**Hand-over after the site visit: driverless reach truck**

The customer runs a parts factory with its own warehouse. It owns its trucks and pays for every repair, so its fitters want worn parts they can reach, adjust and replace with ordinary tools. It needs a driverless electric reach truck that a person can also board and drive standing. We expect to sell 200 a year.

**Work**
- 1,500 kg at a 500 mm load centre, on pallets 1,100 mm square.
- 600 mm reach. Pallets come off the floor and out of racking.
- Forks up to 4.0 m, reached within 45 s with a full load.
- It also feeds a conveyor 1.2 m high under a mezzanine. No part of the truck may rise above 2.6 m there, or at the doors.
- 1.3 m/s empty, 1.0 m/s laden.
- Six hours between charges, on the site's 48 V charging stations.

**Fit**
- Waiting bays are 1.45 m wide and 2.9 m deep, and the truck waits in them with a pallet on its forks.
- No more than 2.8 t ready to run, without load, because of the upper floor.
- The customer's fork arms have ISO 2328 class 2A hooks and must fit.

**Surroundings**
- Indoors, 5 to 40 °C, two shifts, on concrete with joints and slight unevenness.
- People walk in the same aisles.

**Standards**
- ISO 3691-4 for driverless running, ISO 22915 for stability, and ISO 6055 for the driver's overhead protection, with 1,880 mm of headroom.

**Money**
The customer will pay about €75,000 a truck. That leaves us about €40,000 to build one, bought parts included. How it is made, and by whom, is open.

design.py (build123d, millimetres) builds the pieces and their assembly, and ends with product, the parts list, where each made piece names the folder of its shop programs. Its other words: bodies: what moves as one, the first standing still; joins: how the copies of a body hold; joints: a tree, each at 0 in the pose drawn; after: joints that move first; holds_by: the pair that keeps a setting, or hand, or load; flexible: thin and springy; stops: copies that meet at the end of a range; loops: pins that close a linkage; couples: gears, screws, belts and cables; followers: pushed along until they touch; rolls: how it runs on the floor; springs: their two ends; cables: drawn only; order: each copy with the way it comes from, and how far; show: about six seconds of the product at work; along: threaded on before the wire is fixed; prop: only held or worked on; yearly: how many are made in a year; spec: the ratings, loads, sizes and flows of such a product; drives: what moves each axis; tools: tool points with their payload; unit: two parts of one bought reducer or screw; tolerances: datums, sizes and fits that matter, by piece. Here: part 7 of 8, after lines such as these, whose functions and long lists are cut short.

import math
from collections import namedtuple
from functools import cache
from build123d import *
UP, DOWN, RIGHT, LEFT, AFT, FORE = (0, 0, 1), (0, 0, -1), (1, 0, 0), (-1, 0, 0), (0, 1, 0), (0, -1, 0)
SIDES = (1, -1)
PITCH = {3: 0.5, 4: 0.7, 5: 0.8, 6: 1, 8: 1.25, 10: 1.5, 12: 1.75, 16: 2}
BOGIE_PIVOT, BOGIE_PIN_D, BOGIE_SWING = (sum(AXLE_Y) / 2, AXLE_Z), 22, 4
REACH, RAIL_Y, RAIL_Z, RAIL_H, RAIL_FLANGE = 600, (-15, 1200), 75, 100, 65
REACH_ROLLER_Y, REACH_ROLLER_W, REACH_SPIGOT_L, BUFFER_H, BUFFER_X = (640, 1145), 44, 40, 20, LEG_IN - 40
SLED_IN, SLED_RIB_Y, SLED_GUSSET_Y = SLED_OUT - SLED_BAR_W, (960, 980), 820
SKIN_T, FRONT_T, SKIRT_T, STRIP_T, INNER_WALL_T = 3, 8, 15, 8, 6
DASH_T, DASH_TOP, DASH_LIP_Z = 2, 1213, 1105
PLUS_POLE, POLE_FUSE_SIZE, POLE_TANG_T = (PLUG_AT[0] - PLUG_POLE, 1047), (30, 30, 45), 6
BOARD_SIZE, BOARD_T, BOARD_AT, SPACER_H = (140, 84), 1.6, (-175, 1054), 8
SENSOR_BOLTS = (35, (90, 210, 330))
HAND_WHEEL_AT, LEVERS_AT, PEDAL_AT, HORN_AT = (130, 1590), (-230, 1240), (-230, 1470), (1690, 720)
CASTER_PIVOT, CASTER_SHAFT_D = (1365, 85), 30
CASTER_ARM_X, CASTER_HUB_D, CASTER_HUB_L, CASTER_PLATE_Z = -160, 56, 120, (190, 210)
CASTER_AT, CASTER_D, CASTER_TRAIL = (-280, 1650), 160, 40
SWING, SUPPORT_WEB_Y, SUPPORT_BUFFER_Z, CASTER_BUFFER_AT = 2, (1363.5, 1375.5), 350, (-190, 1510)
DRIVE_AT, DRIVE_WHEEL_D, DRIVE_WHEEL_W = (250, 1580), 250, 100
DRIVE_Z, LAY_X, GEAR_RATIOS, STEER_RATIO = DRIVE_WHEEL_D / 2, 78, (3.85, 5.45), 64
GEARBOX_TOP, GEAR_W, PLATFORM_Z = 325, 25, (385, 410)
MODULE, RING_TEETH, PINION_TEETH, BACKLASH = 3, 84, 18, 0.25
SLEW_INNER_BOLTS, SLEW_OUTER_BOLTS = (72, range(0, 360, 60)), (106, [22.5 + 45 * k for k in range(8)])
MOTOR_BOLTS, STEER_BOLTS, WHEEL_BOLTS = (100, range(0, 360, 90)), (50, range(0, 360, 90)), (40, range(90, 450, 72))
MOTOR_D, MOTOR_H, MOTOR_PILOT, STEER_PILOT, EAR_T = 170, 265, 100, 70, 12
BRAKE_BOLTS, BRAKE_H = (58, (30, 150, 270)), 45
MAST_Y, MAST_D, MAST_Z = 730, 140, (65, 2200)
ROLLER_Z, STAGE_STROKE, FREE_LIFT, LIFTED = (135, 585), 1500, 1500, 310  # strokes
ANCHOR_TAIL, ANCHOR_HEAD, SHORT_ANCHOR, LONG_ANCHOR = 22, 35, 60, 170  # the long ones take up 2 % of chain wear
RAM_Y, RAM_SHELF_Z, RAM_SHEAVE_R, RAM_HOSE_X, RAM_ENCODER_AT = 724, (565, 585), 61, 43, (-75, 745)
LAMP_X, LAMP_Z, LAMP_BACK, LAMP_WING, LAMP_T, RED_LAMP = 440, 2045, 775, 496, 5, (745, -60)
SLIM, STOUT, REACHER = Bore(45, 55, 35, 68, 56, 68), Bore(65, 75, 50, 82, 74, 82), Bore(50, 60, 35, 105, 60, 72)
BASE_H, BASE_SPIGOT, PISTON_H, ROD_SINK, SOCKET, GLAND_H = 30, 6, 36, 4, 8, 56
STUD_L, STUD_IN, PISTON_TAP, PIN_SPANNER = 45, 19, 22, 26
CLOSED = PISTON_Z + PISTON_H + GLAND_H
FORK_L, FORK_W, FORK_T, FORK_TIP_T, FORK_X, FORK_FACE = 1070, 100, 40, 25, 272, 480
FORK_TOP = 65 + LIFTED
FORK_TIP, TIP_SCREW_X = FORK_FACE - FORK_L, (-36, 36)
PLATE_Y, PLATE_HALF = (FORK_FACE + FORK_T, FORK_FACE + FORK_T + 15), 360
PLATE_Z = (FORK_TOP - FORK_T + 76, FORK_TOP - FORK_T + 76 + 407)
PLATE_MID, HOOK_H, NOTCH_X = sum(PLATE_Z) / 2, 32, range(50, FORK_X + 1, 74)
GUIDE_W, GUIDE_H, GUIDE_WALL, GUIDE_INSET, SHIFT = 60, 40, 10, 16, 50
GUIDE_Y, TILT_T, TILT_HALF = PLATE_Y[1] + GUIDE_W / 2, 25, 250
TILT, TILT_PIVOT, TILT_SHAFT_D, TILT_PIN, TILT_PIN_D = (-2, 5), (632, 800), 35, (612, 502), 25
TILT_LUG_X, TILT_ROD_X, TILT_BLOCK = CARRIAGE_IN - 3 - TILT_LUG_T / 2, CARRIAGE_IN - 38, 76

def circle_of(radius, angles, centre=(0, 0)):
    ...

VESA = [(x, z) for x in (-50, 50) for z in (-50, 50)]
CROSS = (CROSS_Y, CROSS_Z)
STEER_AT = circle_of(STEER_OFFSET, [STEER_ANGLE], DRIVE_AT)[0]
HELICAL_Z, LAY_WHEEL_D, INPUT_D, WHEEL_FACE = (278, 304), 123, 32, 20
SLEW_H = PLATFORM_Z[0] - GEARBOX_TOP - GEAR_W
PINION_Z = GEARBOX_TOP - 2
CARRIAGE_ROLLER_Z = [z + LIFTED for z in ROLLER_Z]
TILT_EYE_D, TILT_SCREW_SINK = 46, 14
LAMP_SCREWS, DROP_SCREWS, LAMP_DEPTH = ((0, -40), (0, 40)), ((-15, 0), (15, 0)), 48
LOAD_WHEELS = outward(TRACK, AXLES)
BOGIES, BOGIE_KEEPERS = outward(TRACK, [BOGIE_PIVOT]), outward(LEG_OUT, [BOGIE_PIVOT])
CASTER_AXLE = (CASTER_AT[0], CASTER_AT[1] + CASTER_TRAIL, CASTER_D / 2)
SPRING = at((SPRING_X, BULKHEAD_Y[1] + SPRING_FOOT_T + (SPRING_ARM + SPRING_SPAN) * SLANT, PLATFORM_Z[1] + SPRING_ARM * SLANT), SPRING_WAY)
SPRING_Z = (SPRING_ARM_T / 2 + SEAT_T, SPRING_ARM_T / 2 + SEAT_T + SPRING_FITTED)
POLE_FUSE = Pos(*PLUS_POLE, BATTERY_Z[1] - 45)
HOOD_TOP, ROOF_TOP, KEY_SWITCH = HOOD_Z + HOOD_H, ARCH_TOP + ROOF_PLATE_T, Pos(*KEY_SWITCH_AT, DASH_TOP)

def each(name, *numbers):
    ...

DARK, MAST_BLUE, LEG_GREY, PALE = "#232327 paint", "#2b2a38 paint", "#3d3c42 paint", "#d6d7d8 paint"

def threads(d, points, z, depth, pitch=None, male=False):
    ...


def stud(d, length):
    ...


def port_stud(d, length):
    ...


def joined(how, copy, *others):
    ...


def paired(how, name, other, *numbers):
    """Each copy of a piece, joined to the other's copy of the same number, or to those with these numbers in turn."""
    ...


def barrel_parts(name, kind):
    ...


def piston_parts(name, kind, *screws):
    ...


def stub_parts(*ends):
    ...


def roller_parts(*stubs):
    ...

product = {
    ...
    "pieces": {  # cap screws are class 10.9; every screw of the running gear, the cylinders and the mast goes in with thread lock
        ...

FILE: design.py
        "Wheel shaft": {"bought": "drive gearbox 21:1, helical and spiral bevel, tapered roller bearings, oil bath", "finish": "steel", "grams": 3800, "threads": threads(12, circle_of(*WHEEL_BOLTS), WHEEL_FACE, 24)},
        "Drive wheel": {"bought": "polyurethane drive wheel 250 x 100 on an iron rim", "finish": "#35322f plastic", "grams": 11500},
        "Wheel screw": {"bought": "ISO4762 M12x35"},
        "Ring gear": {"folder": "ring_gear", "material": "alloy steel 42CrMo4", "finish": "blackened steel"},
        "Slewing inner": {"bought": "sealed four-point slewing ring bearing 100 x 240 x 35", "finish": "steel", "grams": 3500},
        "Slewing outer": {"bought": "sealed four-point slewing ring bearing 100 x 240 x 35", "finish": "steel", "grams": 4200, "threads": threads(10, circle_of(*SLEW_OUTER_BOLTS), SLEW_H, -24)},
        "Pilot ring": {"folder": "pilot_ring", "material": "structural steel S355", "finish": "blackened steel"},
        "Slewing inner screw": {"bought": "ISO4762 M10x60"},
        "Slewing outer screw": {"bought": "ISO4762 M10x45"},
        "Traction motor": {"bought": "AC traction motor 48 V 3.3 kW 16 N m, with two-channel encoder and temperature sensor", "finish": "#1d1d1f paint", "grams": 23000, "threads": threads(6, circle_of(*BRAKE_BOLTS), MOTOR_H, -16)},
        "Traction rotor": {"bought": "AC traction motor 48 V 3.3 kW 16 N m, with two-channel encoder and temperature sensor", "finish": "steel", "grams": 7800},
        "Motor screw": {"bought": "ISO4762 M10x30"},
        "Brake": {"bought": "spring-applied brake 24 V 40 W, 40 N m", "finish": "zinc steel", "grams": 4300},
        "Brake screw": {"bought": "ISO4762 M6x55"},
        "Steering motor": {"bought": "steering gear motor 48 V 400 W, planetary 64:1, 70 N m, with two-channel absolute encoder", "finish": "aluminium", "grams": 4500},
        "Steering rotor": {"bought": "steering gear motor 48 V 400 W, planetary 64:1, 70 N m, with two-channel absolute encoder", "finish": "steel", "grams": 1100},
        "Steering shaft": {"bought": "steering gear motor 48 V 400 W, planetary 64:1, 70 N m, with two-channel absolute encoder", "finish": "steel", "grams": 1000, "threads": threads(6, [(0, 0)], PINION_Z - PLATFORM_Z[1] + 0.5, 17.5)},
        "Steer pinion": {"folder": "steer_pinion", "material": "alloy steel 42CrMo4", "finish": "blackened steel"},
        "Pinion washer": {"bought": "shaft end washer 6.6 x 28 x 3", "finish": "zinc steel", "grams": 14},
        "Pinion screw, thread lock": {"bought": "ISO4762 M6x16"},
        "Steering motor screw": {"bought": "ISO4762 M8x25"},
        "Lift barrel": {"bought": "honed cylinder tube 55 x 45 H8, sold cut to 1542, with a lead-in and a weld bevel", "finish": MAST_BLUE, "material": "structural steel S355"},
        "Reach barrel": {"bought": "honed cylinder tube 60 x 50 H8, sold cut to 652, with a lead-in and a weld bevel", "finish": MAST_BLUE, "material": "structural steel S355"},
        "Ram barrel": {"bought": "honed cylinder tube 75 x 65 H8, sold cut to 792, with a lead-in and a weld bevel", "finish": MAST_BLUE, "material": "structural steel S355"},
        "Cylinder base": {"folder": "cylinder_base", "material": "structural steel S355", "finish": MAST_BLUE},
        "Cylinder collar": {"folder": "cylinder_collar", "material": "structural steel S355", "finish": MAST_BLUE, "threads": threads(SLIM.thread, [(0, 0)], GLAND_H - 8, -16, 2)},
        "Cylinder gland": {"folder": "cylinder_gland", "material": "ductile iron", "finish": "blackened steel", "threads": threads(SLIM.thread, [(0, 0)], 33, 11, 2, True)},
        "Cylinder piston": {"folder": "cylinder_piston", "material": "ductile iron", "finish": "steel"},
        "Cylinder piston seal": {"bought": "polyurethane U-cup piston seal 37 x 45 x 6.3, 400 bar", "finish": "#2f6fb0 plastic", "grams": 3, "material": "TPU"},
        "Cylinder gland seal": {"bought": "ORING 44x3", "material": "rubber NBR"},
        "Cylinder rod seal": {"bought": "polyurethane U-cup rod seal 35 x 43 x 6.3, 400 bar", "finish": "#2f6fb0 plastic", "grams": 3, "material": "TPU"},
        "Cylinder wiper": {"bought": "rod wiper 35 x 40 x 3", "finish": "black rubber", "grams": 1, "material": "rubber NBR"},
        "Cylinder piston guide": {"bought": "split guide ring 42 x 45 x 9.5", "finish": "black plastic", "grams": 3, "material": "acetal (POM)", "flexible": True},
        "Cylinder rod guide": {"bought": "split guide ring 35 x 38 x 9.5", "finish": "black plastic", "grams": 2, "material": "acetal (POM)", "flexible": True},
        "Ram base": {"folder": "ram_base", "material": "structural steel S355", "finish": MAST_BLUE},
        "Ram collar": {"folder": "ram_collar", "material": "structural steel S355", "finish": MAST_BLUE, "threads": threads(STOUT.thread, [(0, 0)], GLAND_H - 8, -16, 2)},
        "Ram gland": {"folder": "ram_gland", "material": "ductile iron", "finish": "blackened steel", "threads": threads(STOUT.thread, [(0, 0)], 33, 11, 2, True)},
        "Ram piston": {"folder": "ram_piston", "material": "ductile iron", "finish": "steel"},
        "Ram piston seal": {"bought": "polyurethane U-cup piston seal 57 x 65 x 6.3, 400 bar", "finish": "#2f6fb0 plastic", "grams": 5, "material": "TPU"},
        "Ram gland seal": {"bought": "ORING 64x3", "material": "rubber NBR"},
        "Ram rod seal": {"bought": "polyurethane U-cup rod seal 50 x 58 x 6.3, 400 bar", "finish": "#2f6fb0 plastic", "grams": 4, "material": "TPU"},
        "Ram wiper": {"bought": "rod wiper 50 x 55 x 3", "finish": "black rubber", "grams": 1, "material": "rubber NBR"},
        "Ram piston guide": {"bought": "split guide ring 62 x 65 x 9.5", "finish": "black plastic", "grams": 4, "material": "acetal (POM)", "flexible": True},

        "Ram rod guide": {"bought": "split guide ring 50 x 53 x 9.5", "finish": "black plastic", "grams": 3, "material": "acetal (POM)", "flexible": True},
        "Reach base": {"folder": "reach_base", "material": "structural steel S355", "finish": MAST_BLUE},
        "Reach collar": {"folder": "reach_collar", "material": "structural steel S355", "finish": MAST_BLUE, "threads": threads(REACHER.thread, [(0, 0)], GLAND_H - 8, -16, 2)},
        "Reach gland": {"folder": "reach_gland", "material": "ductile iron", "finish": "blackened steel", "threads": threads(REACHER.thread, [(0, 0)], 33, 11, 2, True)},
        "Reach piston": {"folder": "reach_piston", "material": "ductile iron", "finish": "steel"},
        "Reach piston seal": {"bought": "polyurethane double-acting compact piston seal 42 x 50 x 6.3, 400 bar", "finish": "#2f6fb0 plastic", "grams": 4, "material": "TPU"},
        "Reach gland seal": {"bought": "ORING 49x3", "material": "rubber NBR"},
        "Reach rod seal": {"bought": "polyurethane U-cup rod seal 35 x 43 x 6.3, 400 bar", "finish": "#2f6fb0 plastic", "grams": 3, "material": "TPU"},
        "Reach wiper": {"bought": "rod wiper 35 x 40 x 3", "finish": "black rubber", "grams": 1, "material": "rubber NBR"},
        "Reach piston guide": {"bought": "split guide ring 47 x 50 x 9.5", "finish": "black plastic", "grams": 3, "material": "acetal (POM)", "flexible": True},
        "Reach rod guide": {"bought": "split guide ring 35 x 38 x 9.5", "finish": "black plastic", "grams": 2, "material": "acetal (POM)", "flexible": True},
        "Trunnion pin": {"folder": "trunnion_pin", "material": "alloy steel 42CrMo4", "finish": "blackened steel"},
        "Trunnion screw": {"bought": "ISO4762 M8x20"},
        "Rod end": {"bought": "spherical rod end ISO 12240-4, bore 16, M16, maintenance-free, 50 kN", "finish": "zinc steel", "grams": 220, "threads": threads(16, [(0, 0)], 14, -40, male=True)},
        "Rod end nut": {"bought": "ISO4035 M16"},
        "Rod end screw": {"bought": "ISO4762 M16x65"},
        "Rod end screw nut": {"bought": "ISO4032 M16"},
        "Lift rod": {"folder": "lift_rod", "material": "hardened shaft steel", "finish": "chrome"},
        "Reach rod": {"folder": "reach_rod", "material": "hardened shaft steel", "finish": "chrome"},
        "Ram rod": {"folder": "ram_rod", "material": "hardened shaft steel", "finish": "chrome"},
        "Piston screw": {"bought": "stud bolt DIN 976 M16 x 45, class 10.9", "finish": "blackened steel", "grams": 60, "threads": threads(16, [(0, 0)], 0, STUD_L, male=True)},
        "Rod screw": {"bought": "ISO4762 M16x45"},
        "Stem ring": {"bought": "snap ring DIN 471 30 x 1.5", "finish": "blackened steel", "grams": 3, "material": "spring steel", "flexible": True},
        "Burst valve": {"bought": "hose-burst valve in a banjo M16 x 1.5, ISO 9974-2 with its captive seal", "finish": "zinc steel", "grams": 110, "threads": port_stud(16, 12)},
        "Base fitting": {"bought": "hose fitting M16 x 1.5, ISO 9974-2 with its captive seal", "finish": "zinc steel", "grams": 85, "threads": port_stud(16, 12)},
        "Collar fitting": {"bought": "hose fitting M10 x 1, ISO 9974-2 with its captive seal", "finish": "zinc steel", "grams": 25, "threads": port_stud(10, 8)},
        "Breather": {"bought": "breather M10 x 1 with a sintered filter", "finish": "brass", "grams": 22, "threads": port_stud(10, 6)},
        "Sled floor": {"folder": "sled_floor", "material": "structural steel S355", "finish": DARK},
        "Sled side": {"folder": "sled_side", "material": "structural steel S355", "finish": DARK},
        "Sled rib": {"folder": "sled_rib", "material": "structural steel S355", "finish": DARK},
        "Sled cheek": {"folder": "sled_cheek", "material": "structural steel S355", "finish": MAST_BLUE},
        "Sled gusset": {"folder": "sled_gusset", "material": "structural steel S355", "finish": DARK},
        "Rod lug": {"folder": "rod_lug", "material": "structural steel S355", "finish": DARK},
        "Roller stub": {"folder": "roller_stub", "material": "structural steel S355", "finish": "steel"},
        "Reach stub": {"folder": "reach_stub", "material": "steel C45", "finish": "steel"},
        "Reach roller": {"bought": "sealed double-row track roller bearing 35 x 69.6 x 44, 45 kN", "finish": "steel", "grams": 900},
        "Mast roller": {"bought": "sealed mast roller bearing 35 x 109.6 x 24", "finish": "steel", "grams": 1400},
        "Roller ring": {"bought": "snap ring DIN 471 35 x 1.5", "finish": "blackened steel", "grams": 4, "material": "spring steel", "flexible": True},
        "Wear plug": {"folder": "wear_plug", "material": "acetal (POM)", "finish": "white plastic"},
        "Plug disc": {"folder": "plug_disc", "material": "mild steel S235", "finish": "zinc steel"},
        "Plug screw": {"bought": "ISO4026 M10x30"},
        "Rail stop": {"folder": "rail_stop", "material": "mild steel S235", "finish": DARK},
        "Rail stop screw": {"bought": "ISO4762 M6x20"},
        "Outer channel": {"folder": "outer_channel", "material": "structural steel S355", "finish": MAST_BLUE},
        "Outer tie": {"folder": "outer_tie", "material": "structural steel S355", "finish": MAST_BLUE},
        "Anchor tie": {"folder": "anchor_tie", "material": "structural steel S355", "finish": MAST_BLUE},
        "Anchor bar": {"folder": "anchor_bar", "material": "structural steel S355", "finish": MAST_BLUE},
        "Mast foot": {"folder": "mast_foot", "material": "structural steel S355", "finish": MAST_BLUE},
        "Cylinder steady": {"folder": "cylinder_steady", "material": "mild steel S235", "finish": MAST_BLUE},
        "Mast screw": {"bought": "ISO4762 M16x40"},
        "Mast washer": {"bought": "ISO7089 M16"},
        "Mast shim": {"folder": "mast_shim", "material": "steel DC01", "finish": "zinc steel"},
        "Mast dowel": {"bought": "ISO2338 12x35"},
        "Stage channel": {"folder": "stage_channel", "material": "structural steel S355", "finish": MAST_BLUE},
        "Stage guide": {"folder": "stage_guide", "material": "acetal (POM)", "finish": "black plastic"},
        "Guide shim": {"folder": "guide_shim", "material": "steel DC01", "finish": "zinc steel"},
        "Stage guide screw": {"bought": "ISO10642 M8x35"},
        "Middle tie": {"folder": "middle_tie", "material": "mild steel S235", "finish": MAST_BLUE},
        "Head tie": {"folder": "head_tie", "material": "mild steel S235", "finish": MAST_BLUE},
        "Mast head": {"folder": "mast_head", "material": "structural steel S355", "finish": MAST_BLUE},
        "Inner tie": {"folder": "inner_tie", "material": "structural steel S355", "finish": MAST_BLUE},
        "Top tie": {"folder": "top_tie", "material": "structural steel S355", "finish": MAST_BLUE},
        "Travel stop": {"folder": "travel_stop", "material": "structural steel S355", "finish": MAST_BLUE},
        "Travel stop screw": {"bought": "ISO4762 M12x40"},
        "Stage stop": {"folder": "stage_stop", "material": "structural steel S355", "finish": MAST_BLUE},
        "Anchor lug": {"folder": "anchor_lug", "material": "structural steel S355", "finish": MAST_BLUE},
        "Chain anchor": {"bought": "leaf chain anchor bolt M16 x 82, class 10.9", "finish": "blackened steel", "grams": 270, "threads": threads(16, [(0, 0)], SHORT_ANCHOR, -SHORT_ANCHOR - ANCHOR_TAIL, male=True)},
        "Long chain anchor": {"bought": "leaf chain anchor bolt M16 x 192, class 10.9", "finish": "blackened steel", "grams": 430, "threads": threads(16, [(0, 0)], LONG_ANCHOR, -LONG_ANCHOR - ANCHOR_TAIL, male=True)},
        "Anchor lock nut": {"bought": "ISO4035 M16"},
        "Anchor nut": {"bought": "ISO4032 M16"},
        "Sheave lug": {"folder": "sheave_lug", "material": "structural steel S355", "finish": MAST_BLUE},
        "Keeper bar": {"folder": "keeper_bar", "material": "mild steel S235", "finish": MAST_BLUE},
        "Chain sheave": {"bought": "leaf chain sheave 85 x 40 on a sealed bearing, bore 30", "finish": "blackened steel", "grams": 1600},
        "Hose sheave": {"folder": "hose_sheave", "material": "acetal (POM)", "finish": "black plastic"},
        "Sheave pin": {"folder": "sheave_pin", "material": "alloy steel 42CrMo4", "finish": "blackened steel"},
        "Hose sheave pin": {"folder": "hose_sheave_pin", "material": "alloy steel 42CrMo4", "finish": "blackened steel"},
        "Sheave ring": {"bought": "snap ring DIN 471 30 x 1.5", "finish": "blackened steel", "grams": 3, "material": "spring steel", "flexible": True},
        "Ram shelf": {"folder": "ram_shelf", "material": "structural steel S355", "finish": MAST_BLUE},
        "Ram spine": {"folder": "ram_spine", "material": "structural steel S355", "finish": MAST_BLUE},
        "Ram steady": {"folder": "ram_steady", "material": "structural steel S355", "finish": MAST_BLUE},
        "Ram strap": {"bought": "two-lug steel pipe strap for a 75 tube, 20 x 3", "finish": "zinc steel", "grams": 90},
        "Ram strap screw": {"bought": "ISO4762 M8x16"},
        "Crosshead": {"folder": "crosshead", "material": "structural steel S355", "finish": MAST_BLUE},
        "Crosshead lug": {"folder": "crosshead_lug", "material": "structural steel S355", "finish": MAST_BLUE},
        "Crosshead sheave": {"bought": "leaf chain sheave 103 x 40 on a sealed bearing, bore 30", "finish": "blackened steel", "grams": 2600},
        "Crosshead hose sheave": {"folder": "crosshead_hose_sheave", "material": "acetal (POM)", "finish": "black plastic"},
        "Crosshead pin": {"folder": "crosshead_pin", "material": "alloy steel 42CrMo4", "finish": "blackened steel"},
        "Keeper pin": {"bought": "spring pin ISO 8752 10 x 110", "finish": "blackened steel", "grams": 42, "material": "spring steel"},
        "Guard frame": {"folder": "guard_frame", "material": "mild steel S235", "finish": "#55565a paint"},
        "Guard mesh": {"bought": "expanded steel mesh 56 x 28, cut to size", "finish": DARK, "material": "mild steel S235"},
        "Guard screw, thread lock": {"bought": "ISO7380 M8x12"},
        "Loop clamp": {"bought": "split rubber-lined clamp for six lines", "finish": "black plastic", "grams": 90},
        "Loop clamp screw": {"bought": "ISO4762 M6x16"},
        "Lane clamp": {"bought": "split rubber-lined clamp for four lines", "finish": "black plastic", "grams": 85},
        "Lane clamp screw": {"bought": "ISO4762 M6x35"},
        "Lamp bracket": {"folder": "lamp_bracket", "material": "mild steel S235", "finish": DARK},
        "Lamp bracket screw, thread lock": {"bought": "ISO7380 M8x12"},
        "Work lamp": {"bought": "LED work lamp 24 V 18 W", "finish": "black plastic", "grams": 520, "material": "aluminium A380", "threads": threads(6, LAMP_SCREWS, 0, 12)},
        "Lamp lens": {"bought": "LED work lamp 24 V 18 W", "finish": "white plastic", "grams": 70, "material": "PC"},
        "Lamp screw, thread lock": {"bought": "ISO4762 M6x12"},
        "Red lamp": {"bought": "red LED warning lamp 24 V 2 W", "finish": "#f0281e plastic", "grams": 60, "threads": stud(5, LAMP_T)},
        "Wire encoder": {"bought": "draw-wire encoder 24 V, two channels, CANopen Safety", "finish": "aluminium", "grams": 380},
        "Encoder screw": {"bought": "ISO4762 M5x12"},
        "Roller plate": {"folder": "roller_plate", "material": "structural steel S355", "finish": MAST_BLUE},
        "Carriage tie": {"folder": "carriage_tie", "material": "structural steel S355", "finish": MAST_BLUE},
        "Tilt cylinder": {"bought": "hydraulic block cylinder 50/28 x 40, 200 bar, with position sensor", "finish": "blackened steel", "grams": 4700},
        "Tilt rod": {"bought": "hydraulic block cylinder 50/28 x 40, 200 bar, with position sensor", "finish": "chrome", "grams": 760, "threads": threads(8, [(0, TILT_PIN[0])], TILT_PIN[1] - TILT_EYE_D / 2, 10.5)},
        "Tilt cylinder screw": {"bought": "ISO4762 M12x80"},
        "Tilt shaft": {"folder": "tilt_shaft", "material": "alloy steel 42CrMo4", "finish": "blackened steel"},
        "Tilt shaft ring": {"bought": "snap ring DIN 471 35 x 1.5", "finish": "blackened steel", "grams": 4, "material": "spring steel", "flexible": True},
        "Tilt pin": {"folder": "tilt_pin", "material": "alloy steel 42CrMo4", "finish": "blackened steel"},
        "Tilt pin screw": {"bought": "ISO4026 M8x10"},
        "Tilt roller": {"folder": "tilt_roller", "material": "alloy steel 42CrMo4", "finish": "blackened steel"},
        "Tilt roller bush": {"bought": "wrapped bush ISO 3547 25 x 28 x 20, PTFE on steel", "finish": "bronze", "grams": 19},
        "Carriage valve": {"bought": "6/2 diverter valve 24 V 1.2 A, with holding valves", "finish": "zinc steel", "grams": 1100},
        "Junction box": {"bought": "sealed CAN input and output module 24 V, 8 sockets M8", "finish": "black plastic", "grams": 180},
        "Carriage unit screw": {"bought": "ISO4762 M6x35"},
        "Tilt plate": {"folder": "tilt_plate", "material": "structural steel S355", "finish": MAST_BLUE},
        "Tilt lug": {"folder": "tilt_lug", "material": "wear steel 450 HB", "finish": MAST_BLUE},
        "Tilt bush": {"bought": "flanged bronze bush ISO 4379 35 x 41 x 22, with grease hole and groove", "finish": "bronze", "grams": 84, "material": "phosphor bronze"},
        "Slide pad": {"folder": "slide_pad", "material": "acetal (POM)", "finish": "white plastic"},
        "Shift cylinder": {"bought": "hydraulic side shift cylinder 40/22 x 100, 200 bar, with position sensor", "finish": "blackened steel", "grams": 2900},
        "Shift rod": {"bought": "hydraulic side shift cylinder 40/22 x 100, 200 bar, with position sensor", "finish": "chrome", "grams": 590},
        "Shift cylinder screw": {"bought": "ISO4762 M10x30"},
        "Shift eye screw": {"bought": "ISO4762 M16x50"},
        "Fork plate": {"folder": "fork_plate", "material": "structural steel S355", "finish": MAST_BLUE},
        "Shift guide": {"folder": "shift_guide", "material": "structural steel S355", "finish": MAST_BLUE},
        "Shift boss": {"folder": "shift_boss", "material": "structural steel S355", "finish": MAST_BLUE},
        "Fork": {"bought": "forged fork arm ISO 2330, 100 x 40 x 1070, hooks ISO 2328 class 2A, 1,000 kg at 500, drilled for a tip sensor", "finish": DARK, "material": "alloy steel 42CrMo4",
                 "threads": threads(16, [(0, sum(PLATE_Y) / 2)], PLATE_Z[1], HOOK_H)
                 + [{"male": False, "d": 6, "pitch": PITCH[6], "from": [x, FORK_TIP, FORK_TOP - FORK_TIP_T / 2], "to": [x, FORK_TIP + 16, FORK_TOP - FORK_TIP_T / 2]} for x in TIP_SCREW_X]},
        "Fork lock": {"bought": "sprung index plunger M16, pin 12", "finish": "zinc steel", "grams": 130, "threads": stud(16, HOOK_H - 4)},
        "Tip sensor": {"bought": "fork tip sensor 24 V: photo sensor between two contact switches", "finish": "#8b8c90 paint", "grams": 900},
        "Tip sensor screw": {"bought": "ISO4762 M6x25"},
        "Pallet camera": {"bought": "3D pallet camera 24 V 8 W, finds the pockets itself, CAN", "finish": "black plastic", "grams": 420},
        "Pallet camera screw": {"bought": "ISO4762 M6x16"},
        "Backrest hoop": {"folder": "backrest_hoop", "material": "mild steel S235", "finish": MAST_BLUE},
        "Backrest rail": {"folder": "backrest_rail", "material": "mild steel S235", "finish": MAST_BLUE},
        "Backrest bar": {"folder": "backrest_bar", "material": "mild steel S235", "finish": MAST_BLUE},
        "Backrest foot": {"folder": "backrest_foot", "material": "mild steel S235", "finish": MAST_BLUE},
        "Backrest screw, thread lock": {"bought": "ISO4762 M12x25"},
        "Rubber mount": {"bought": "rubber mount 25 x 20, M8 stud and M8 hole", "finish": "black rubber", "grams": 30, "threads": stud(8, 8) + threads(8, [(0, 0)], BUFFER_H, -12)},
        "Pump motor": {"bought": "AC pump motor 48 V 3 kW 16 N m, with encoder", "finish": "#1d1d1f paint", "grams": 24000, "threads": threads(8, [(-36, 0), (36, 0)], 0, 16)},
        "Gear pump": {"bought": "gear pump 6 cm3, 200 bar", "finish": "aluminium", "grams": 2200},
        "Pump screw": {"bought": "ISO4762 M8x25"},
        "Pump motor screw": {"bought": "ISO4762 M8x20"},
        "Oil tank": {"bought": "hydraulic tank with return filter, breather and 12 l of oil HVLP 32", "finish": "black plastic", "grams": 14800},
        "Tank screw": {"bought": "ISO4762 M8x16"},
        "Valve bank": {"bought": "proportional valve bank 24 V, 6 coils of 1.2 A, with relief valves of 155 bar (lift) and 180 bar, holding and lowering valves and a two-channel pressure sensor", "finish": "zinc steel", "grams": 12000},
        "Valve screw": {"bought": "ISO4762 M8x20"},
        "Horn": {"bought": "horn 24 V 36 W", "finish": "blackened steel", "grams": 260, "threads": stud(6, 6)},
        "Controller panel": {"folder": "controller_panel", "material": "aluminium 6061-T6", "finish": "aluminium"},
        "Controller panel screw": {"bought": "ISO4762 M6x20"},
        "Inverter": {"bought": "AC motor inverter 48 V 250 A, CAN, with precharging key input, brake output and safe torque off", "finish": "black plastic", "grams": 2300},
        "Steering drive": {"bought": "steering servo drive 48 V 40 A, CAN, with precharging key input and safe torque off", "finish": "black plastic", "grams": 900},
        "Safety controller": {"bought": "safety controller 24 V, two channels, PL d, with speed monitor and 2 A outputs", "finish": "yellow plastic", "grams": 600},
        "Navigation computer": {"bought": "fanless industrial PC 24 V 45 W, with gyro", "finish": "aluminium", "grams": 2100},
        "Vehicle controller": {"bought": "vehicle controller 24 V, CAN, with eight protected outputs of 2.5 A", "finish": "black plastic", "grams": 350},
        "Network switch": {"bought": "Ethernet switch 24 V, 8 ports", "finish": "#30557a paint", "grams": 380},
        "Bus terminal": {"bought": "CAN bus tee with 24 V feed, 4 A, sockets M12", "finish": "black plastic", "grams": 110},
        "Converter": {"bought": "isolated DC-DC converter 48 V to 24 V 20 A, with key input", "finish": "aluminium", "grams": 1100},
        "Circuit breakers": {"bought": "electronic circuit breaker 24 V, eight channels of 1 to 10 A", "finish": "#8b8c90 plastic", "grams": 180},
        "Valve relay": {"bought": "safety relay 24 V, two force-guided contacts of 16 A in series", "finish": "yellow plastic", "grams": 220},
        "Contactor": {"bought": "sealed contactor 48 V 250 A, coil 24 V", "finish": "black plastic", "grams": 640},
        "Main fuse": {"bought": "fuse box: 250 A main, 125 A charging, 50 A steering, 15 A converter", "finish": "black plastic", "grams": 340},
        "Battery plug": {"bought": "battery connector pair SB350, 320 A", "finish": "black plastic", "grams": 620},
        "Battery plug screw": {"bought": "ISO4762 M6x40"},
        "Lead duct": {"folder": "lead_duct", "material": "steel DC01", "finish": DARK},
        "Lead duct screw, thread lock": {"bought": "ISO7380 M5x10"},
        "Unit screw": {"bought": "ISO4762 M5x12"},
        "Fan": {"bought": "fan 120 x 120 x 25, 24 V 5 W, 150 m3/h", "finish": "black plastic", "grams": 160},
        "Fan screw": {"bought": "ISO4762 M4x30"},
        "Cable entry": {"bought": "split cable entry frame with rubber grommets that grip six lines", "finish": "black plastic", "grams": 80},
        "Cable entry screw": {"bought": "ISO4762 M5x20"},
        "Board spacer": {"bought": "hexagon spacer M3 x 8, male and female", "finish": "brass", "grams": 2, "threads": stud(3, 6) + threads(3, [(0, 0)], SPACER_H, -6.5)},
        "Valve driver board": {"folder": "valve_driver_board", "material": "FR4", "finish": "green plastic"},
        "Board screw": {"bought": "ISO4762 M3x6"},
        "Roller track": {"bought": "steel roller track 50 x 17 x 830", "finish": "zinc steel", "grams": 2100},
        "Roller track screw, thread lock": {"bought": "ISO7380 M6x12"},
        "Battery": {"bought": "lead-acid traction battery 48 V 300 Ah in a steel case", "finish": "#5d5658 paint", "grams": 550000, "threads": threads(10, [PLUS_POLE], POLE_FUSE.position.Z, -20)},
        "Battery fuse": {"bought": "battery pole fuse 80 V 355 A, 20 kA, in its cover", "finish": "red plastic", "grams": 120},
        "Pole screw": {"bought": "ISO4762 M10x20"},
        "Battery gate": {"folder": "battery_gate", "material": "mild steel S235", "finish": DARK},
        "Gate screw": {"bought": "ISO4762 M10x50"},
        "Proximity switch": {"bought": "inductive battery-in-place switch M12, 24 V, 8 mm range", "finish": "nickel", "grams": 15, "threads": stud(12, 17)},
        "Safety scanner": {"bought": "safety laser scanner 24 V, 270 degrees", "finish": "#9a9b9d plastic", "grams": 230},
        "Scanner window": {"bought": "safety laser scanner 24 V, 270 degrees", "finish": "black plastic", "grams": 30, "material": "PC"},
        "Scanner screw": {"bought": "ISO4762 M5x12"},
        "Earthing strap": {"bought": "conductive rubber earthing strap 24 x 4, 140 long", "finish": "black rubber", "grams": 18, "material": "rubber NR"},
        "Strap screw": {"bought": "ISO4762 M6x16"},
        "Guard post right": {"folder": "guard_post_right", "material": "structural steel S355", "finish": DARK},
        "Guard post left": {"folder": "guard_post_left", "material": "structural steel S355", "finish": DARK},
        "Post screw": {"bought": "ISO4762 M12x30"},
        "Roof beam": {"folder": "roof_beam", "material": "structural steel S355", "finish": DARK},
        "Roof slat": {"folder": "roof_slat", "material": "structural steel S355", "finish": DARK},
        "Roof arch": {"folder": "roof_arch", "material": "structural steel S355", "finish": DARK},
        "Roof plate": {"folder": "roof_plate", "material": "mild steel S235", "finish": DARK},
        "Drop bar": {"folder": "drop_bar", "material": "mild steel S235", "finish": DARK},
        "Roof screw": {"bought": "ISO4762 M16x35"},
        "Navigation laser": {"bought": "navigation laser scanner 24 V 10 W, 360 degrees", "finish": "#2f6fb0 paint", "grams": 900},
        "Laser window": {"bought": "navigation laser scanner 24 V 10 W, 360 degrees", "finish": "black plastic", "grams": 150, "material": "PC"},
        "Beacon": {"bought": "LED beacon 24 V 6 W", "finish": "#f0a020 plastic", "grams": 180},
        "Roof unit screw": {"bought": "ISO4762 M6x12"},
        "Rear camera": {"bought": "3D obstacle camera 24 V 8 W", "finish": "black plastic", "grams": 300, "threads": threads(6, DROP_SCREWS, 0, 12)},
        "Blue spot": {"bought": "blue LED spot lamp 24 V 6 W", "finish": "black plastic", "grams": 330, "threads": threads(6, DROP_SCREWS, 0, 12)},
        "Drop bar screw": {"bought": "ISO4762 M6x25"},
        "Terminal bracket": {"folder": "terminal_bracket", "material": "mild steel S235", "finish": DARK},
        "Terminal": {"bought": "touch screen terminal 24 V 12 W", "finish": "black plastic", "grams": 1300, "threads": threads(5, VESA, 0, 12)},
        "Terminal screw": {"bought": "ISO7380 M5x12"},
        "Terminal bracket screw, thread lock": {"bought": "ISO7380 M8x16"},
        "Radio": {"bought": "WLAN radio 24 V 5 W, with its aerial inside", "finish": "white plastic", "grams": 190, "material": "ASA"},
        "Radio screw": {"bought": "ISO4762 M5x12"},
        "Signal housing": {"folder": "signal_housing", "material": "steel DC01", "finish": PALE},
        "Side panel": {"folder": "side_panel", "material": "steel DC01", "finish": PALE},
        "Motor cover": {"folder": "motor_cover", "material": "steel DC01", "finish": PALE},
        "Cover screw, thread lock": {"bought": "ISO7380 M6x10"},
        "Stop button": {"bought": "emergency stop button 22 mm, two opening contacts", "finish": "#d81e28 plastic", "grams": 70, "threads": threads(22, [(0, 0)], -DASH_T, -13, 1.5, True)},
        "Start button": {"bought": "green lit start and reset button 22 mm, 24 V", "finish": "#19e0b0 plastic", "grams": 55, "threads": threads(22, [(0, 0)], -SKIN_T, -12, 1.5, True)},
        "Fault lamp": {"bought": "red signal lamp 22 mm, 24 V", "finish": "#c0204a plastic", "grams": 30, "threads": threads(22, [(0, 0)], -SKIN_T, -12, 1.5, True)},
        "Key switch": {"bought": "key switch 22 mm: off, manual, automatic", "finish": "nickel", "grams": 80, "threads": threads(22, [(0, 0)], -DASH_T, -12, 1.5, True)},
        "Button nut": {"bought": "ring nut M22 x 1.5", "finish": "black plastic", "grams": 3, "threads": threads(22, [(0, 0)], 0, 6, 1.5)},
        "Charging head": {"bought": "charging contact head 48 V 100 A", "finish": "black plastic", "grams": 2400, "threads": threads(6, [(0, -65), (0, 65)], 0, 12)},
        "Charging head screw": {"bought": "ISO7380 M6x12"},
        "Dash": {"folder": "dash", "material": "steel DC01", "finish": "#3c3c42 paint"},
        "Service lid": {"folder": "service_lid", "material": "steel DC01", "finish": "#3c3c42 paint"},
        "Dash strip": {"folder": "dash_strip", "material": "mild steel S235", "finish": DARK},
        "Dash screw, thread lock": {"bought": "ISO7380 M6x10"},
        "Access plug": {"bought": "blanking grommet for a 120 mm hole", "finish": "black rubber", "grams": 70, "material": "rubber EPDM"},
        "Levers": {"bought": "fingertip control with four levers and a travel thumb wheel, CAN", "finish": "black plastic", "grams": 450, "threads": threads(5, [(-70, 0), (70, 0)], 0, 10)},
        "Levers screw": {"bought": "ISO7380 M5x10"},
        "Hood": {"folder": "hood", "material": "ABS", "finish": "#3c3c42 plastic"},
        "Hood bush": {"bought": "flanged compression limiter 9 x 12 x 4", "finish": "zinc steel", "grams": 5},
        "Hood screw": {"bought": "ISO7380 M8x30"},
        "Wheel plate": {"folder": "wheel_plate", "material": "structural steel S355", "finish": DARK},
        "Sensor spacer": {"bought": "steel spacer 5.5 x 12 x 4", "finish": "zinc steel", "grams": 3},
        "Steering sensor": {"bought": "steering wheel on its angle sensor, with friction brake, CAN", "finish": "black plastic", "grams": 520, "threads": threads(5, circle_of(*SENSOR_BOLTS), 0, 12)},
        "Hand wheel": {"bought": "steering wheel on its angle sensor, with friction brake, CAN", "finish": "black plastic", "grams": 640},
        "Steering sensor screw": {"bought": "ISO4762 M5x20"},
        "Floor mat": {"folder": "floor_mat", "material": "rubber NBR", "finish": "black rubber"},
        "Grommet": {"bought": "cable grommet for a 14 mm hole", "finish": "black rubber", "grams": 1, "material": "rubber EPDM"},
        "Pedal": {"bought": "presence pedal switch, two contacts", "finish": "#4a4a4e plastic", "grams": 520},
        "Pedal screw": {"bought": "ISO7380 M6x12"},
        "Pallet": {"bought": "pallet 1100 x 1100 with three stands", "finish": "#f26a2e paint", "grams": 45000, "prop": True},
        "Cargo": {"bought": "cast counterweight, the load", "finish": "#ff6a1e paint", "grams": 1300000, "prop": True},
    },
    "bodies": {
        "frame": each("Deck"),
        **{f"bogie {k}": [*each("Rocker", 2 * k - 1, 2 * k), *each("Rocker bush", 2 * k - 1, 2 * k), *each("Load axle", 2 * k - 1, 2 * k),
                          *[copy for name in ("Axle set screw", "Axle spacer", "Wheel bearing inner") for copy in each(name, *range(4 * k - 3, 4 * k + 1))]] for k in (1, 2)},
        **{f"load wheel {k}": [*each("Load wheel", k), *each("Load wheel hub", k), *each("Wheel bearing outer", 2 * k - 1, 2 * k)] for k in (1, 2, 3, 4)},
        "drive support": [*each("Cross shaft"), *each("Hub key"), *each("Shaft hub"), *each("Hub set screw"), *each("Support cheek"), *each("Support web"), *each("Drive platform"),
            *each("Transfer arm"), *each("Spring arm", 1), *each("Spring seat", 1), *each("Seat pin"), *each("Drive spring"), *each("Slewing outer"), *each("Slewing outer screw"), *each("Pilot ring"),
            *each("Traction motor"), *each("Motor screw"), *each("Brake"), *each("Brake screw"), *each("Steering motor"), *each("Steering motor screw")],
        "caster arm": [*each("Caster hub"), *each("Caster cheek"), *each("Contact plate"), *each("Caster plate"), *each("Caster bush"), *each("Grease nipple", 5), *each("Caster mount"), *each("Caster screw")],
        "caster swivel": [*each("Caster swivel")],
        "caster wheels": [*each("Caster wheels")],
        "steering head": [*each("Gearbox"), *each("Ring gear"), *each("Slewing inner"), *each("Slewing inner screw")],
        "traction rotor": [*each("Input pinion"), *each("Traction rotor")],
        "lay shaft": [*each("Lay shaft")],
        "drive wheel": [*each("Wheel shaft"), *each("Drive wheel"), *each("Wheel screw")],
        "steering rotor": [*each("Steering rotor")],
        "steering pinion": [*each("Steering shaft"), *each("Steer pinion"), *each("Pinion washer"), *each("Pinion screw, thread lock")],
        "reach carriage": [*barrel_parts("Lift", "Cylinder"), *piston_parts("Reach", "Reach", 3), *each("Rod end"), *each("Rod end nut"), *each("Rod end screw"), *each("Rod end screw nut"),
            *each("Stem ring", 1, 2), *each("Burst valve", 1, 2), *each("Breather", 1, 2), *each("Sled floor"), *each("Sled side"), *each("Sled rib"), *each("Sled cheek"), *each("Sled gusset"), *each("Rod lug"),
            *each("Reach stub"), *each("Reach roller"), *stub_parts(13, 14, 15, 16), *each("Outer channel"), *each("Outer tie"), *each("Anchor tie"), *each("Mast foot"), *each("Cylinder steady"),
            *each("Stage guide", 1, 2), *each("Guide shim", 1, 2), *each("Stage guide screw", 1, 2),
            *each("Mast screw"), *each("Mast washer"), *each("Mast shim"), *each("Mast dowel"), *each("Anchor bar"), *each("Chain anchor"), *each("Anchor lock nut", 1, 2), *each("Anchor nut", 1, 2),
            *each("Guard frame"), *each("Guard mesh"), *each("Guard screw, thread lock"), *each("Loop clamp"), *each("Loop clamp screw"), *each("Lane clamp", 1), *each("Lane clamp screw", 1, 2), *each("Lamp bracket"),
            *each("Lamp bracket screw, thread lock"), *each("Work lamp"), *each("Lamp lens"), *each("Lamp screw, thread lock"), *each("Red lamp"), *each("Wire encoder", 2), *each("Encoder screw", 3, 4)],
        "inner stage": [*barrel_parts("Ram", "Ram"), *each("Stem ring", 3), *each("Burst valve", 3), *each("Breather", 3), *roller_parts(5, 6, 7, 8), *each("Stage channel", 3, 4), *each("Inner tie"), *each("Top tie"),
            *each("Travel stop"), *each("Travel stop screw"), *each("Stage stop"), *each("Anchor lug", 1, 2, 4), *each("Long chain anchor", 1, 2, 4), *each("Anchor lock nut", 3, 4, 6), *each("Anchor nut", 3, 4, 6),
            *each("Ram shelf"), *each("Ram spine"), *each("Ram steady"), *each("Ram strap"), *each("Ram strap screw"), *each("Lane clamp", 2), *each("Lane clamp screw", 3, 4), *each("Wire encoder", 3), *each("Encoder screw", 5, 6)],
        "middle stage": [*piston_parts("Lift", "Cylinder", 1, 2), *each("Rod screw", 1, 2), *roller_parts(1, 2, 3, 4), *each("Stage channel", 1, 2), *each("Middle tie"), *each("Head tie"), *each("Mast head"),
            *each("Sheave lug"), *each("Keeper bar"), *each("Chain sheave"), *each("Hose sheave"), *each("Sheave pin"), *each("Hose sheave pin"), *each("Sheave ring", 1, 2, 3, 4, 5, 6),
            *each("Stage guide", 3, 4), *each("Guide shim", 3, 4), *each("Stage guide screw", 3, 4)],
        "ram": [*piston_parts("Ram", "Ram", 4), *each("Rod screw", 3), *each("Crosshead lug"), *each("Sheave ring", 7, 8), *each("Crosshead"), *each("Crosshead sheave"), *each("Crosshead hose sheave"),
            *each("Crosshead pin"), *each("Keeper pin")],
        "lift carriage": [*roller_parts(9, 10, 11, 12), *each("Anchor lug", 3), *each("Long chain anchor", 3), *each("Anchor lock nut", 5), *each("Anchor nut", 5), *each("Roller plate"),
            *each("Carriage tie"), *each("Tilt cylinder"), *each("Tilt cylinder screw"), *each("Tilt shaft"), *each("Tilt shaft ring"), *each("Carriage valve"), *each("Junction box"),
            *each("Carriage unit screw")],
        "tilt rods": [*each("Tilt rod"), *each("Tilt pin"), *each("Tilt pin screw"), *each("Tilt roller"), *each("Tilt roller bush")],
        "tilt frame": [*each("Tilt plate"), *each("Tilt lug"), *each("Tilt bush"), *each("Grease nipple", 6, 7), *each("Slide pad"), *each("Shift cylinder"), *each("Shift cylinder screw")],
        "shift frame": [*each("Shift rod"), *each("Shift eye screw"), *each("Fork plate"), *each("Shift guide"), *each("Grease nipple", 8, 9, 10, 11), *each("Shift boss"), *each("Fork"), *each("Fork lock"),
            *each("Tip sensor"), *each("Tip sensor screw"), *each("Pallet camera"), *each("Pallet camera screw"), *each("Backrest hoop"), *each("Backrest rail"), *each("Backrest bar"),
            *each("Backrest foot"), *each("Backrest screw, thread lock"), *each("Pallet"), *each("Cargo")],
        "hand wheel": [*each("Hand wheel")],
    },
    "joins": [  # welds are MAG fillets, but V butts between the cylinders' bases and tubes; stubs and bosses are welded from behind, and ground flush on the stage channels; the grommets snap in by a groove and stand as pressed
        *joined("weld", "Leg plate-1", "Lower bulkhead-1", "Deck-1"), *joined("weld", "Leg plate-2", "Lower bulkhead-1", "Deck-1"),
        *joined("weld", "Leg cheek right-1", "Leg web-1", "Leg web-2"), *joined("weld", "Leg cheek left-1", "Leg web-3", "Leg web-4"), *joined("weld", "Leg web-1", "Leg plate-1"),
        *joined("weld", "Leg web-2", "Leg plate-1"), *joined("weld", "Leg web-3", "Leg plate-2"), *joined("weld", "Leg web-4", "Leg plate-2"),
        *joined("weld", "Leg knee-1", "Leg plate-1", "Leg web-2"), *joined("weld", "Leg knee-2", "Leg plate-2", "Leg web-4"), *joined("weld", "Reach rail-1", "Leg plate-1"),
        *joined("weld", "Reach rail-2", "Leg plate-2"), *joined("weld", "Lower bulkhead-1", "Deck-1"), *joined("weld", "Tie plate-1", "Reach rail-1", "Reach rail-2", "Lower bulkhead-1"),
        *[join for rib in each("Frame rib") + each("Trunnion rib") for join in joined("weld", rib, "Lower bulkhead-1", "Deck-1", "Tie plate-1")], *paired("press", "Rocker bush", "Rocker"),
        *joined("weld", "Skirt-1", "Lower bulkhead-1", "Deck-1"), *joined("weld", "Skirt-1", "Scanner shelf-1", *each("Scanner bumper")), *joined("weld", "Bulkhead-1", "Deck-1"),
        *joined("weld", "Front wall-1", "Deck-1"), *joined("weld", "Pillar strip-1", "Bulkhead-1"), *joined("weld", "Pillar strip-2", "Bulkhead-1"),
        *joined("weld", "Panel strip-1", "Front wall-1"), *joined("weld", "Panel strip-2", "Front wall-1"), *joined("weld", "Panel strip-3", "Front wall-1"),
        *joined("weld", "Divider-1", "Bulkhead-1", "Deck-1"), *joined("weld", "Operator wall-1", "Deck-1", "Pillar strip-2"),
        *joined("weld", "Post cheek-1", "Bulkhead-1", "Front wall-1"), *joined("weld", "Post cheek-2", "Bulkhead-1", "Front wall-1"), *joined("weld", "Ledge-2", "Bulkhead-1"),
        *joined("weld", "Ledge-1", "Front wall-1"), *joined("weld", "Battery stop-1", "Deck-1"), *joined("weld", "Battery guide-2", "Bulkhead-1"),
        *joined("weld", "Battery guide-1", "Front wall-1"), *joined("weld", "Pump shelf-1", "Bulkhead-1", "Divider-1"), *joined("weld", "Hood pillar-1", "Pump shelf-1"),
        *joined("weld", "Hood post-1", "Bulkhead-1"), *joined("weld", "Hood post-2", "Divider-1"), *joined("press", "Wheel bearing outer-1", "Load wheel hub-1"),
        *joined("press", "Wheel bearing outer-2", "Load wheel hub-1"), *joined("press", "Wheel bearing outer-3", "Load wheel hub-2"),
        *joined("press", "Wheel bearing outer-4", "Load wheel hub-2"), *joined("press", "Wheel bearing outer-5", "Load wheel hub-3"),
        *joined("press", "Wheel bearing outer-6", "Load wheel hub-3"), *joined("press", "Wheel bearing outer-7", "Load wheel hub-4"),
        *joined("press", "Wheel bearing outer-8", "Load wheel hub-4"), *joined("press", "Cross shaft bush-1", "Drive bracket-1"),
        *joined("press", "Cross shaft bush-2", "Drive bracket-2"), *joined("press", "Cross shaft bush-3", "Caster bracket-1"), *joined("press", "Cross shaft bush-4", "Caster bracket-2"),
        *joined("weld", "Shaft hub-1", "Support cheek-1"), *joined("weld", "Shaft hub-2", "Support cheek-2"), *joined("weld", "Shaft hub-3", "Transfer arm-1"),
        *joined("weld", "Shaft hub-4", "Transfer arm-2"), *joined("weld", "Support cheek-1", "Drive platform-1", "Support web-1"),
        *joined("weld", "Support cheek-2", "Drive platform-1", "Support web-1"), *joined("weld", "Caster hub-1", "Caster cheek-1", "Caster cheek-2"),
        *joined("weld", "Caster cheek-1", "Caster plate-1", "Contact plate-1"), *joined("weld", "Caster cheek-2", "Caster plate-1", "Contact plate-1"),
        *joined("press", "Caster bush-1", "Caster hub-1"), *joined("press", "Caster bush-2", "Caster hub-1"), *joined("weld", "Spring arm-1", "Drive platform-1"),
        *joined("weld", "Spring arm-2", "Spring foot-1"), *joined("weld", "Lift barrel-1", "Cylinder base-1", "Cylinder collar-1"),
        *joined("weld", "Lift barrel-2", "Cylinder base-2", "Cylinder collar-2"), *joined("weld", "Reach barrel-1", "Reach base-1", "Reach collar-1"),
        *joined("weld", "Ram barrel-1", "Ram base-1", "Ram collar-1"), *joined("press", "Pilot ring-1", "Drive platform-1"),
        *[join for k in (1, 2) for join in joined("weld", f"Sled cheek-{k}", "Sled floor-1", "Sled rib-1", f"Sled side-{k}", f"Sled gusset-{k}")], *paired("weld", "Sled side", "Sled gusset"),
        *joined("weld", "Sled floor-1", "Sled rib-1", *each("Rod lug")), *joined("weld", "Sled rib-1", *each("Rod lug")),
        *paired("press", "Reach stub", "Sled side", 1, 1, 2, 2), *paired("press", "Reach roller", "Reach stub"), *paired("press", "Mast roller", "Roller stub"),
        *[join for k in (1, 2, 3, 4) for join in joined("weld", f"Stage channel-{k}", *each("Roller stub", 2 * k - 1, 2 * k))],
        *joined("weld", "Roller plate-1", *each("Roller stub", 9, 10)), *joined("weld", "Roller plate-2", *each("Roller stub", 11, 12)),
        *[join for name in ("Sled cheek", "Outer channel") for join in paired("press", "Mast dowel", name, 1, 1, 1, 1, 2, 2, 2, 2)],
        *joined("weld", "Outer channel-1", "Outer tie-1", "Outer tie-2", "Anchor tie-1", "Mast foot-1", "Cylinder steady-1"),
        *joined("weld", "Outer channel-2", "Outer tie-1", "Outer tie-2", "Anchor tie-1", "Mast foot-1", "Cylinder steady-2"), *joined("weld", "Outer tie-1", "Mast foot-1"),
        *joined("weld", "Anchor tie-1", *each("Anchor bar")), *joined("weld", "Stage channel-1", "Middle tie-1", "Middle tie-2", "Head tie-1", "Mast head-1"),
        *joined("weld", "Stage channel-2", "Middle tie-1", "Middle tie-2", "Head tie-1", "Mast head-1"),
        *joined("weld", "Stage channel-3", "Inner tie-1", "Inner tie-2", "Inner tie-3", "Top tie-1"),
        *joined("weld", "Stage channel-4", "Inner tie-1", "Inner tie-2", "Inner tie-3", "Top tie-1"), *joined("weld", "Head tie-1", "Mast head-1"),
        *joined("weld", "Inner tie-1", "Anchor lug-1", "Anchor lug-2", "Ram spine-1", "Ram spine-2"), *joined("weld", "Inner tie-2", "Ram shelf-1", "Ram spine-1", "Ram spine-2", "Stage stop-1"),
        *joined("weld", "Inner tie-3", "Ram steady-1", "Anchor lug-4", "Ram spine-1", "Ram spine-2"), *joined("weld", "Mast head-1", *each("Sheave lug"), *each("Keeper bar")),
        *joined("weld", "Crosshead-1", *each("Crosshead lug")), *joined("press", "Keeper pin-1", *each("Crosshead lug")), *paired("press", "Tilt roller bush", "Tilt roller"),
        *joined("weld", "Ram shelf-1", "Ram spine-1", "Ram spine-2"), *joined("weld", "Guard mesh-1", "Guard frame-1"),
        *joined("weld", "Roller plate-1", "Carriage tie-1", "Carriage tie-2"), *joined("weld", "Roller plate-2", "Carriage tie-1", "Carriage tie-2"),
        *joined("weld", "Carriage tie-1", "Anchor lug-3"), *joined("weld", "Tilt lug-1", "Tilt plate-1"), *joined("weld", "Tilt lug-2", "Tilt plate-1"),
        *joined("press", "Tilt bush-1", "Tilt lug-1"), *joined("press", "Tilt bush-2", "Tilt lug-2"), *joined("weld", "Shift guide-1", "Fork plate-1"),
        *joined("weld", "Shift guide-2", "Fork plate-1"), *joined("weld", "Shift boss-1", "Fork plate-1"),
        *joined("weld", "Backrest hoop-1", "Backrest rail-1", "Backrest bar-1", "Backrest bar-2", "Backrest bar-3", "Backrest bar-4", "Backrest bar-5", "Backrest foot-1", "Backrest foot-2"),
        *joined("weld", "Backrest rail-1", "Backrest bar-1", "Backrest bar-2", "Backrest bar-3", "Backrest bar-4", "Backrest bar-5"),
        *[join for beam in each("Roof beam") for join in joined("weld", beam, *each("Roof slat"), *each("Roof arch"))], *joined("weld", "Roof arch-4", "Drop bar-1"),
        *joined("weld", "Roof plate-1", "Roof arch-2", "Roof arch-3"), *joined("press", "Access plug-1", "Service lid-1"), *joined("glue", "Floor mat-1", "Deck-1"), *joined("press", "Grommet-1", "Divider-1"),
        *joined("rests", "Pallet-1", "Fork-1", "Fork-2"), *joined("rests", "Cargo-1", "Pallet-1"),
    ],
    "joints": [
        *[{"name": f"bogie {k}", "type": "hinge", "on": "frame", "moves": f"bogie {k}", "at": list(place.position), "axis": RIGHT, "range": [-BOGIE_SWING, BOGIE_SWING], "holds_by": "load"} for k, place in enumerate(BOGIES, 1)],
        *[{"name": f"load wheel {k}", "type": "hinge", "on": f"bogie {(k + 1) // 2}", "moves": f"load wheel {k}", "at": list(place.position), "axis": RIGHT} for k, place in enumerate(LOAD_WHEELS, 1)],
        {"name": "suspension", "type": "hinge", "on": "frame", "moves": "drive support", "at": [DRIVE_AT[0], *CROSS], "axis": RIGHT, "range": [-SWING, SWING]},
        {"name": "caster arm", "type": "hinge", "on": "frame", "moves": "caster arm", "at": [CASTER_ARM_X, *CASTER_PIVOT], "axis": RIGHT, "range": [-SWING, SWING]},
        {"name": "caster swivel", "type": "hinge", "on": "caster arm", "moves": "caster swivel", "at": [*CASTER_AT, CASTER_PLATE_Z[0] - 12], "axis": UP},
        {"name": "caster wheels", "type": "hinge", "on": "caster swivel", "moves": "caster wheels", "at": CASTER_AXLE, "axis": RIGHT},
        {"name": "steering", "type": "hinge", "on": "drive support", "moves": "steering head", "at": [*DRIVE_AT, PLATFORM_Z[0] - 17], "axis": UP, "range": [-90, 90]},
        {"name": "steering pinion", "type": "hinge", "on": "drive support", "moves": "steering pinion", "at": [*STEER_AT, PLATFORM_Z[1]], "axis": UP},
        {"name": "steering rotor", "type": "hinge", "on": "drive support", "moves": "steering rotor", "at": [*STEER_AT, PLATFORM_Z[1] + 85], "axis": UP},
        {"name": "traction", "type": "hinge", "on": "steering head", "moves": "drive wheel", "at": [DRIVE_AT[0] + 70, DRIVE_AT[1], DRIVE_Z], "axis": RIGHT},
        {"name": "lay shaft", "type": "hinge", "on": "steering head", "moves": "lay shaft", "at": [DRIVE_AT[0] + LAY_X, DRIVE_AT[1], 240], "axis": UP},
        {"name": "traction rotor", "type": "hinge", "on": "drive support", "moves": "traction rotor", "at": [*DRIVE_AT, PLATFORM_Z[1] + 30], "axis": UP},
        {"name": "reach", "type": "slide", "on": "frame", "moves": "reach carriage", "at": [0, SLED_RIB_Y[1], RAIL_Z], "axis": FORE, "range": [0, REACH]},
        {"name": "mast lift", "type": "slide", "on": "reach carriage", "moves": "middle stage", "at": [0, MAST_Y, ROLLER_Z[1]], "axis": UP, "range": [0, STAGE_STROKE]},
        {"name": "inner stage", "type": "slide", "on": "middle stage", "moves": "inner stage", "at": [0, MAST_Y, ROLLER_Z[1]], "axis": UP, "range": [0, STAGE_STROKE]},
        {"name": "free lift", "type": "slide", "on": "inner stage", "moves": "lift carriage", "at": [0, MAST_Y, CARRIAGE_ROLLER_Z[1]], "axis": UP, "range": [-LIFTED, FREE_LIFT - LIFTED],
         "after": {"reach": REACH}},
        {"name": "ram", "type": "slide", "on": "inner stage", "moves": "ram", "at": [0, RAM_Y, RAM_SHELF_Z[1] + CLOSED + FREE_LIFT / 2], "axis": UP, "range": [-LIFTED / 2, (FREE_LIFT - LIFTED) / 2]},
        {"name": "tilt", "type": "hinge", "on": "lift carriage", "moves": "tilt frame", "at": [0, *TILT_PIVOT], "axis": LEFT, "range": TILT},
        {"name": "tilt rods", "type": "slide", "on": "lift carriage", "moves": "tilt rods", "at": [TILT_ROD_X, 700, TILT_PIN[1]], "axis": FORE, "range": [-11, 27]},
        {"name": "side shift", "type": "slide", "on": "tilt frame", "moves": "shift frame", "at": [0, GUIDE_Y, PLATE_MID], "axis": RIGHT, "range": [-SHIFT, SHIFT]},
        {"name": "hand wheel", "type": "hinge", "on": "frame", "moves": "hand wheel", "at": [*HAND_WHEEL_AT, HOOD_TOP + 20], "axis": UP, "holds_by": ["Steering sensor-1", "Hand wheel-1"]},
    ],
    "loops": [{"between": ["tilt frame", "tilt rods"], "type": "slot", "at": [TILT_LUG_X, *TILT_PIN], "axis": RIGHT, "along": UP}],

    "couples": [
        {"follows": "steering pinion", "drive": "steering", "ratio": -RING_TEETH / PINION_TEETH, "between": ["Steer pinion-1", "Ring gear-1"]},
        {"follows": "steering rotor", "drive": "steering pinion", "ratio": STEER_RATIO, "between": ["Steering rotor-1", "Steering shaft-1"], "unit": True},
        {"follows": "lay shaft", "drive": "traction", "ratio": GEAR_RATIOS[1], "between": ["Lay shaft-1", "Wheel shaft-1"], "unit": True},
        {"follows": "traction rotor", "drive": "lay shaft", "ratio": -GEAR_RATIOS[0], "between": ["Input pinion-1", "Lay shaft-1"], "unit": True},
        {"follows": "inner stage", "drive": "mast lift", "ratio": 1, "cable": True},
        {"follows": "ram", "drive": "free lift", "ratio": 0.5, "cable": True},
    ],
    # The floor's push under the caster keeps the contact plate on the transfer arms; the buffers of the suspension end the arm's swing.
    "followers": [{"joint": "caster arm", "between": ["Contact plate-1", "Transfer arm-1"], "toward": 1}],
    "stops": [{"joint": "suspension", "at": SWING, "between": ["Support web-1", "Buffer-5"]}, {"joint": "suspension", "at": -SWING, "between": ["Caster plate-1", "Buffer-6"]},
              {"joint": "reach", "at": 0, "between": ["Reach roller-2", "Buffer-3"]}, {"joint": "reach", "at": REACH, "between": ["Reach roller-1", "Buffer-1"]},
              {"joint": "mast lift", "at": 0, "between": ["Cylinder piston-1", "Cylinder base-1"]}, {"joint": "mast lift", "at": STAGE_STROKE, "between": ["Cylinder piston-1", "Cylinder gland-1"]},
              {"joint": "free lift", "at": -LIFTED, "between": ["Ram piston-1", "Ram base-1"]}, {"joint": "free lift", "at": FREE_LIFT - LIFTED, "between": ["Ram piston-1", "Ram gland-1"]},
              *[{"joint": f"bogie {k}", "at": side * BOGIE_SWING, "between": [f"Rocker-{2 * k}", f"Leg web-{web}"]} for k, side, web in ((1, -1, 1), (1, 1, 2), (2, -1, 3), (2, 1, 4))],
              *[{"joint": "side shift", "at": side * SHIFT, "between": ["Shift rod-1", "Shift cylinder-1"]} for side in SIDES]],
    "springs": [{"copy": "Drive spring-1", "from": ["drive support", list((SPRING * Pos(0, 0, SPRING_Z[0])).position)], "to": ["frame", list((SPRING * Pos(0, 0, SPRING_Z[1])).position)]}],
    "rolls": {"along": FORE, "wheels": [["traction", "Drive wheel-1"], ["caster wheels", "Caster wheels-1"], *[[f"load wheel {k}", f"Load wheel-{k}"] for k in (1, 2, 3, 4)]], "driven_by": "traction"},
    # Reach, tilt and side shift are rated at 150 bar, and their relief valve opens at 180. The lifts' own relief opens at 155 bar: the laden mast takes 138 at full speed with oil of 20 C,
    # friction and hose included. At the relief the mast holds 1.9 t and the free lift 2.2 t, where the truck tips at 2.5 t reached out. The safety controller stops either lift
    # at 110 % of the rated load, and stops lowering when the pressure shows a slack chain. It also cuts off the lift if the mast rises before the ram is fully out.
    # One valve feeds both lifts. The ram has the greater area and the lighter load: it moves at 105 bar laden and 17 empty, the mast at 125 and 33, and the line to the ram loses 3 bar at 20 C.
    # The DN10 lift line loses 0.5 bar for each l/min, so empty forks sink at 150 to 200 mm/s.
    "drives": [
        {"joint": "traction", "by": ["Traction motor-1", "Traction rotor-1"], "rated": 320, "peak": 800, "speed": 690, "brake": True, "with": "steering"},
        {"joint": "steering", "by": ["Steering motor-1", "Steering rotor-1"], "rated": 300, "peak": 600, "speed": 45},
        {"joint": "reach", "by": ["Reach barrel-1", "Reach rod-1"], "rated": 15000, "peak": 18000, "speed": 80, "brake": True},
        {"joint": "mast lift", "by": ["Lift barrel-1", "Lift rod-1"], "rated": 42000, "peak": 47000, "speed": 55, "brake": True},
        {"joint": "free lift", "by": ["Ram barrel-1", "Ram rod-1"], "rated": 20000, "peak": 24500, "speed": 110, "brake": True},
        {"joint": "tilt", "by": ["Tilt cylinder-1", "Tilt rod-1"], "rated": 16000, "peak": 19500, "speed": 3, "brake": True},
        {"joint": "side shift", "by": ["Shift cylinder-1", "Shift rod-1"], "rated": 13000, "peak": 15700, "speed": 50, "brake": True},
    ],
    "tools": [{"on": "Fork-1", "at": [0, FORK_FACE - 500, FORK_TOP], "payload_kg": 1500}],
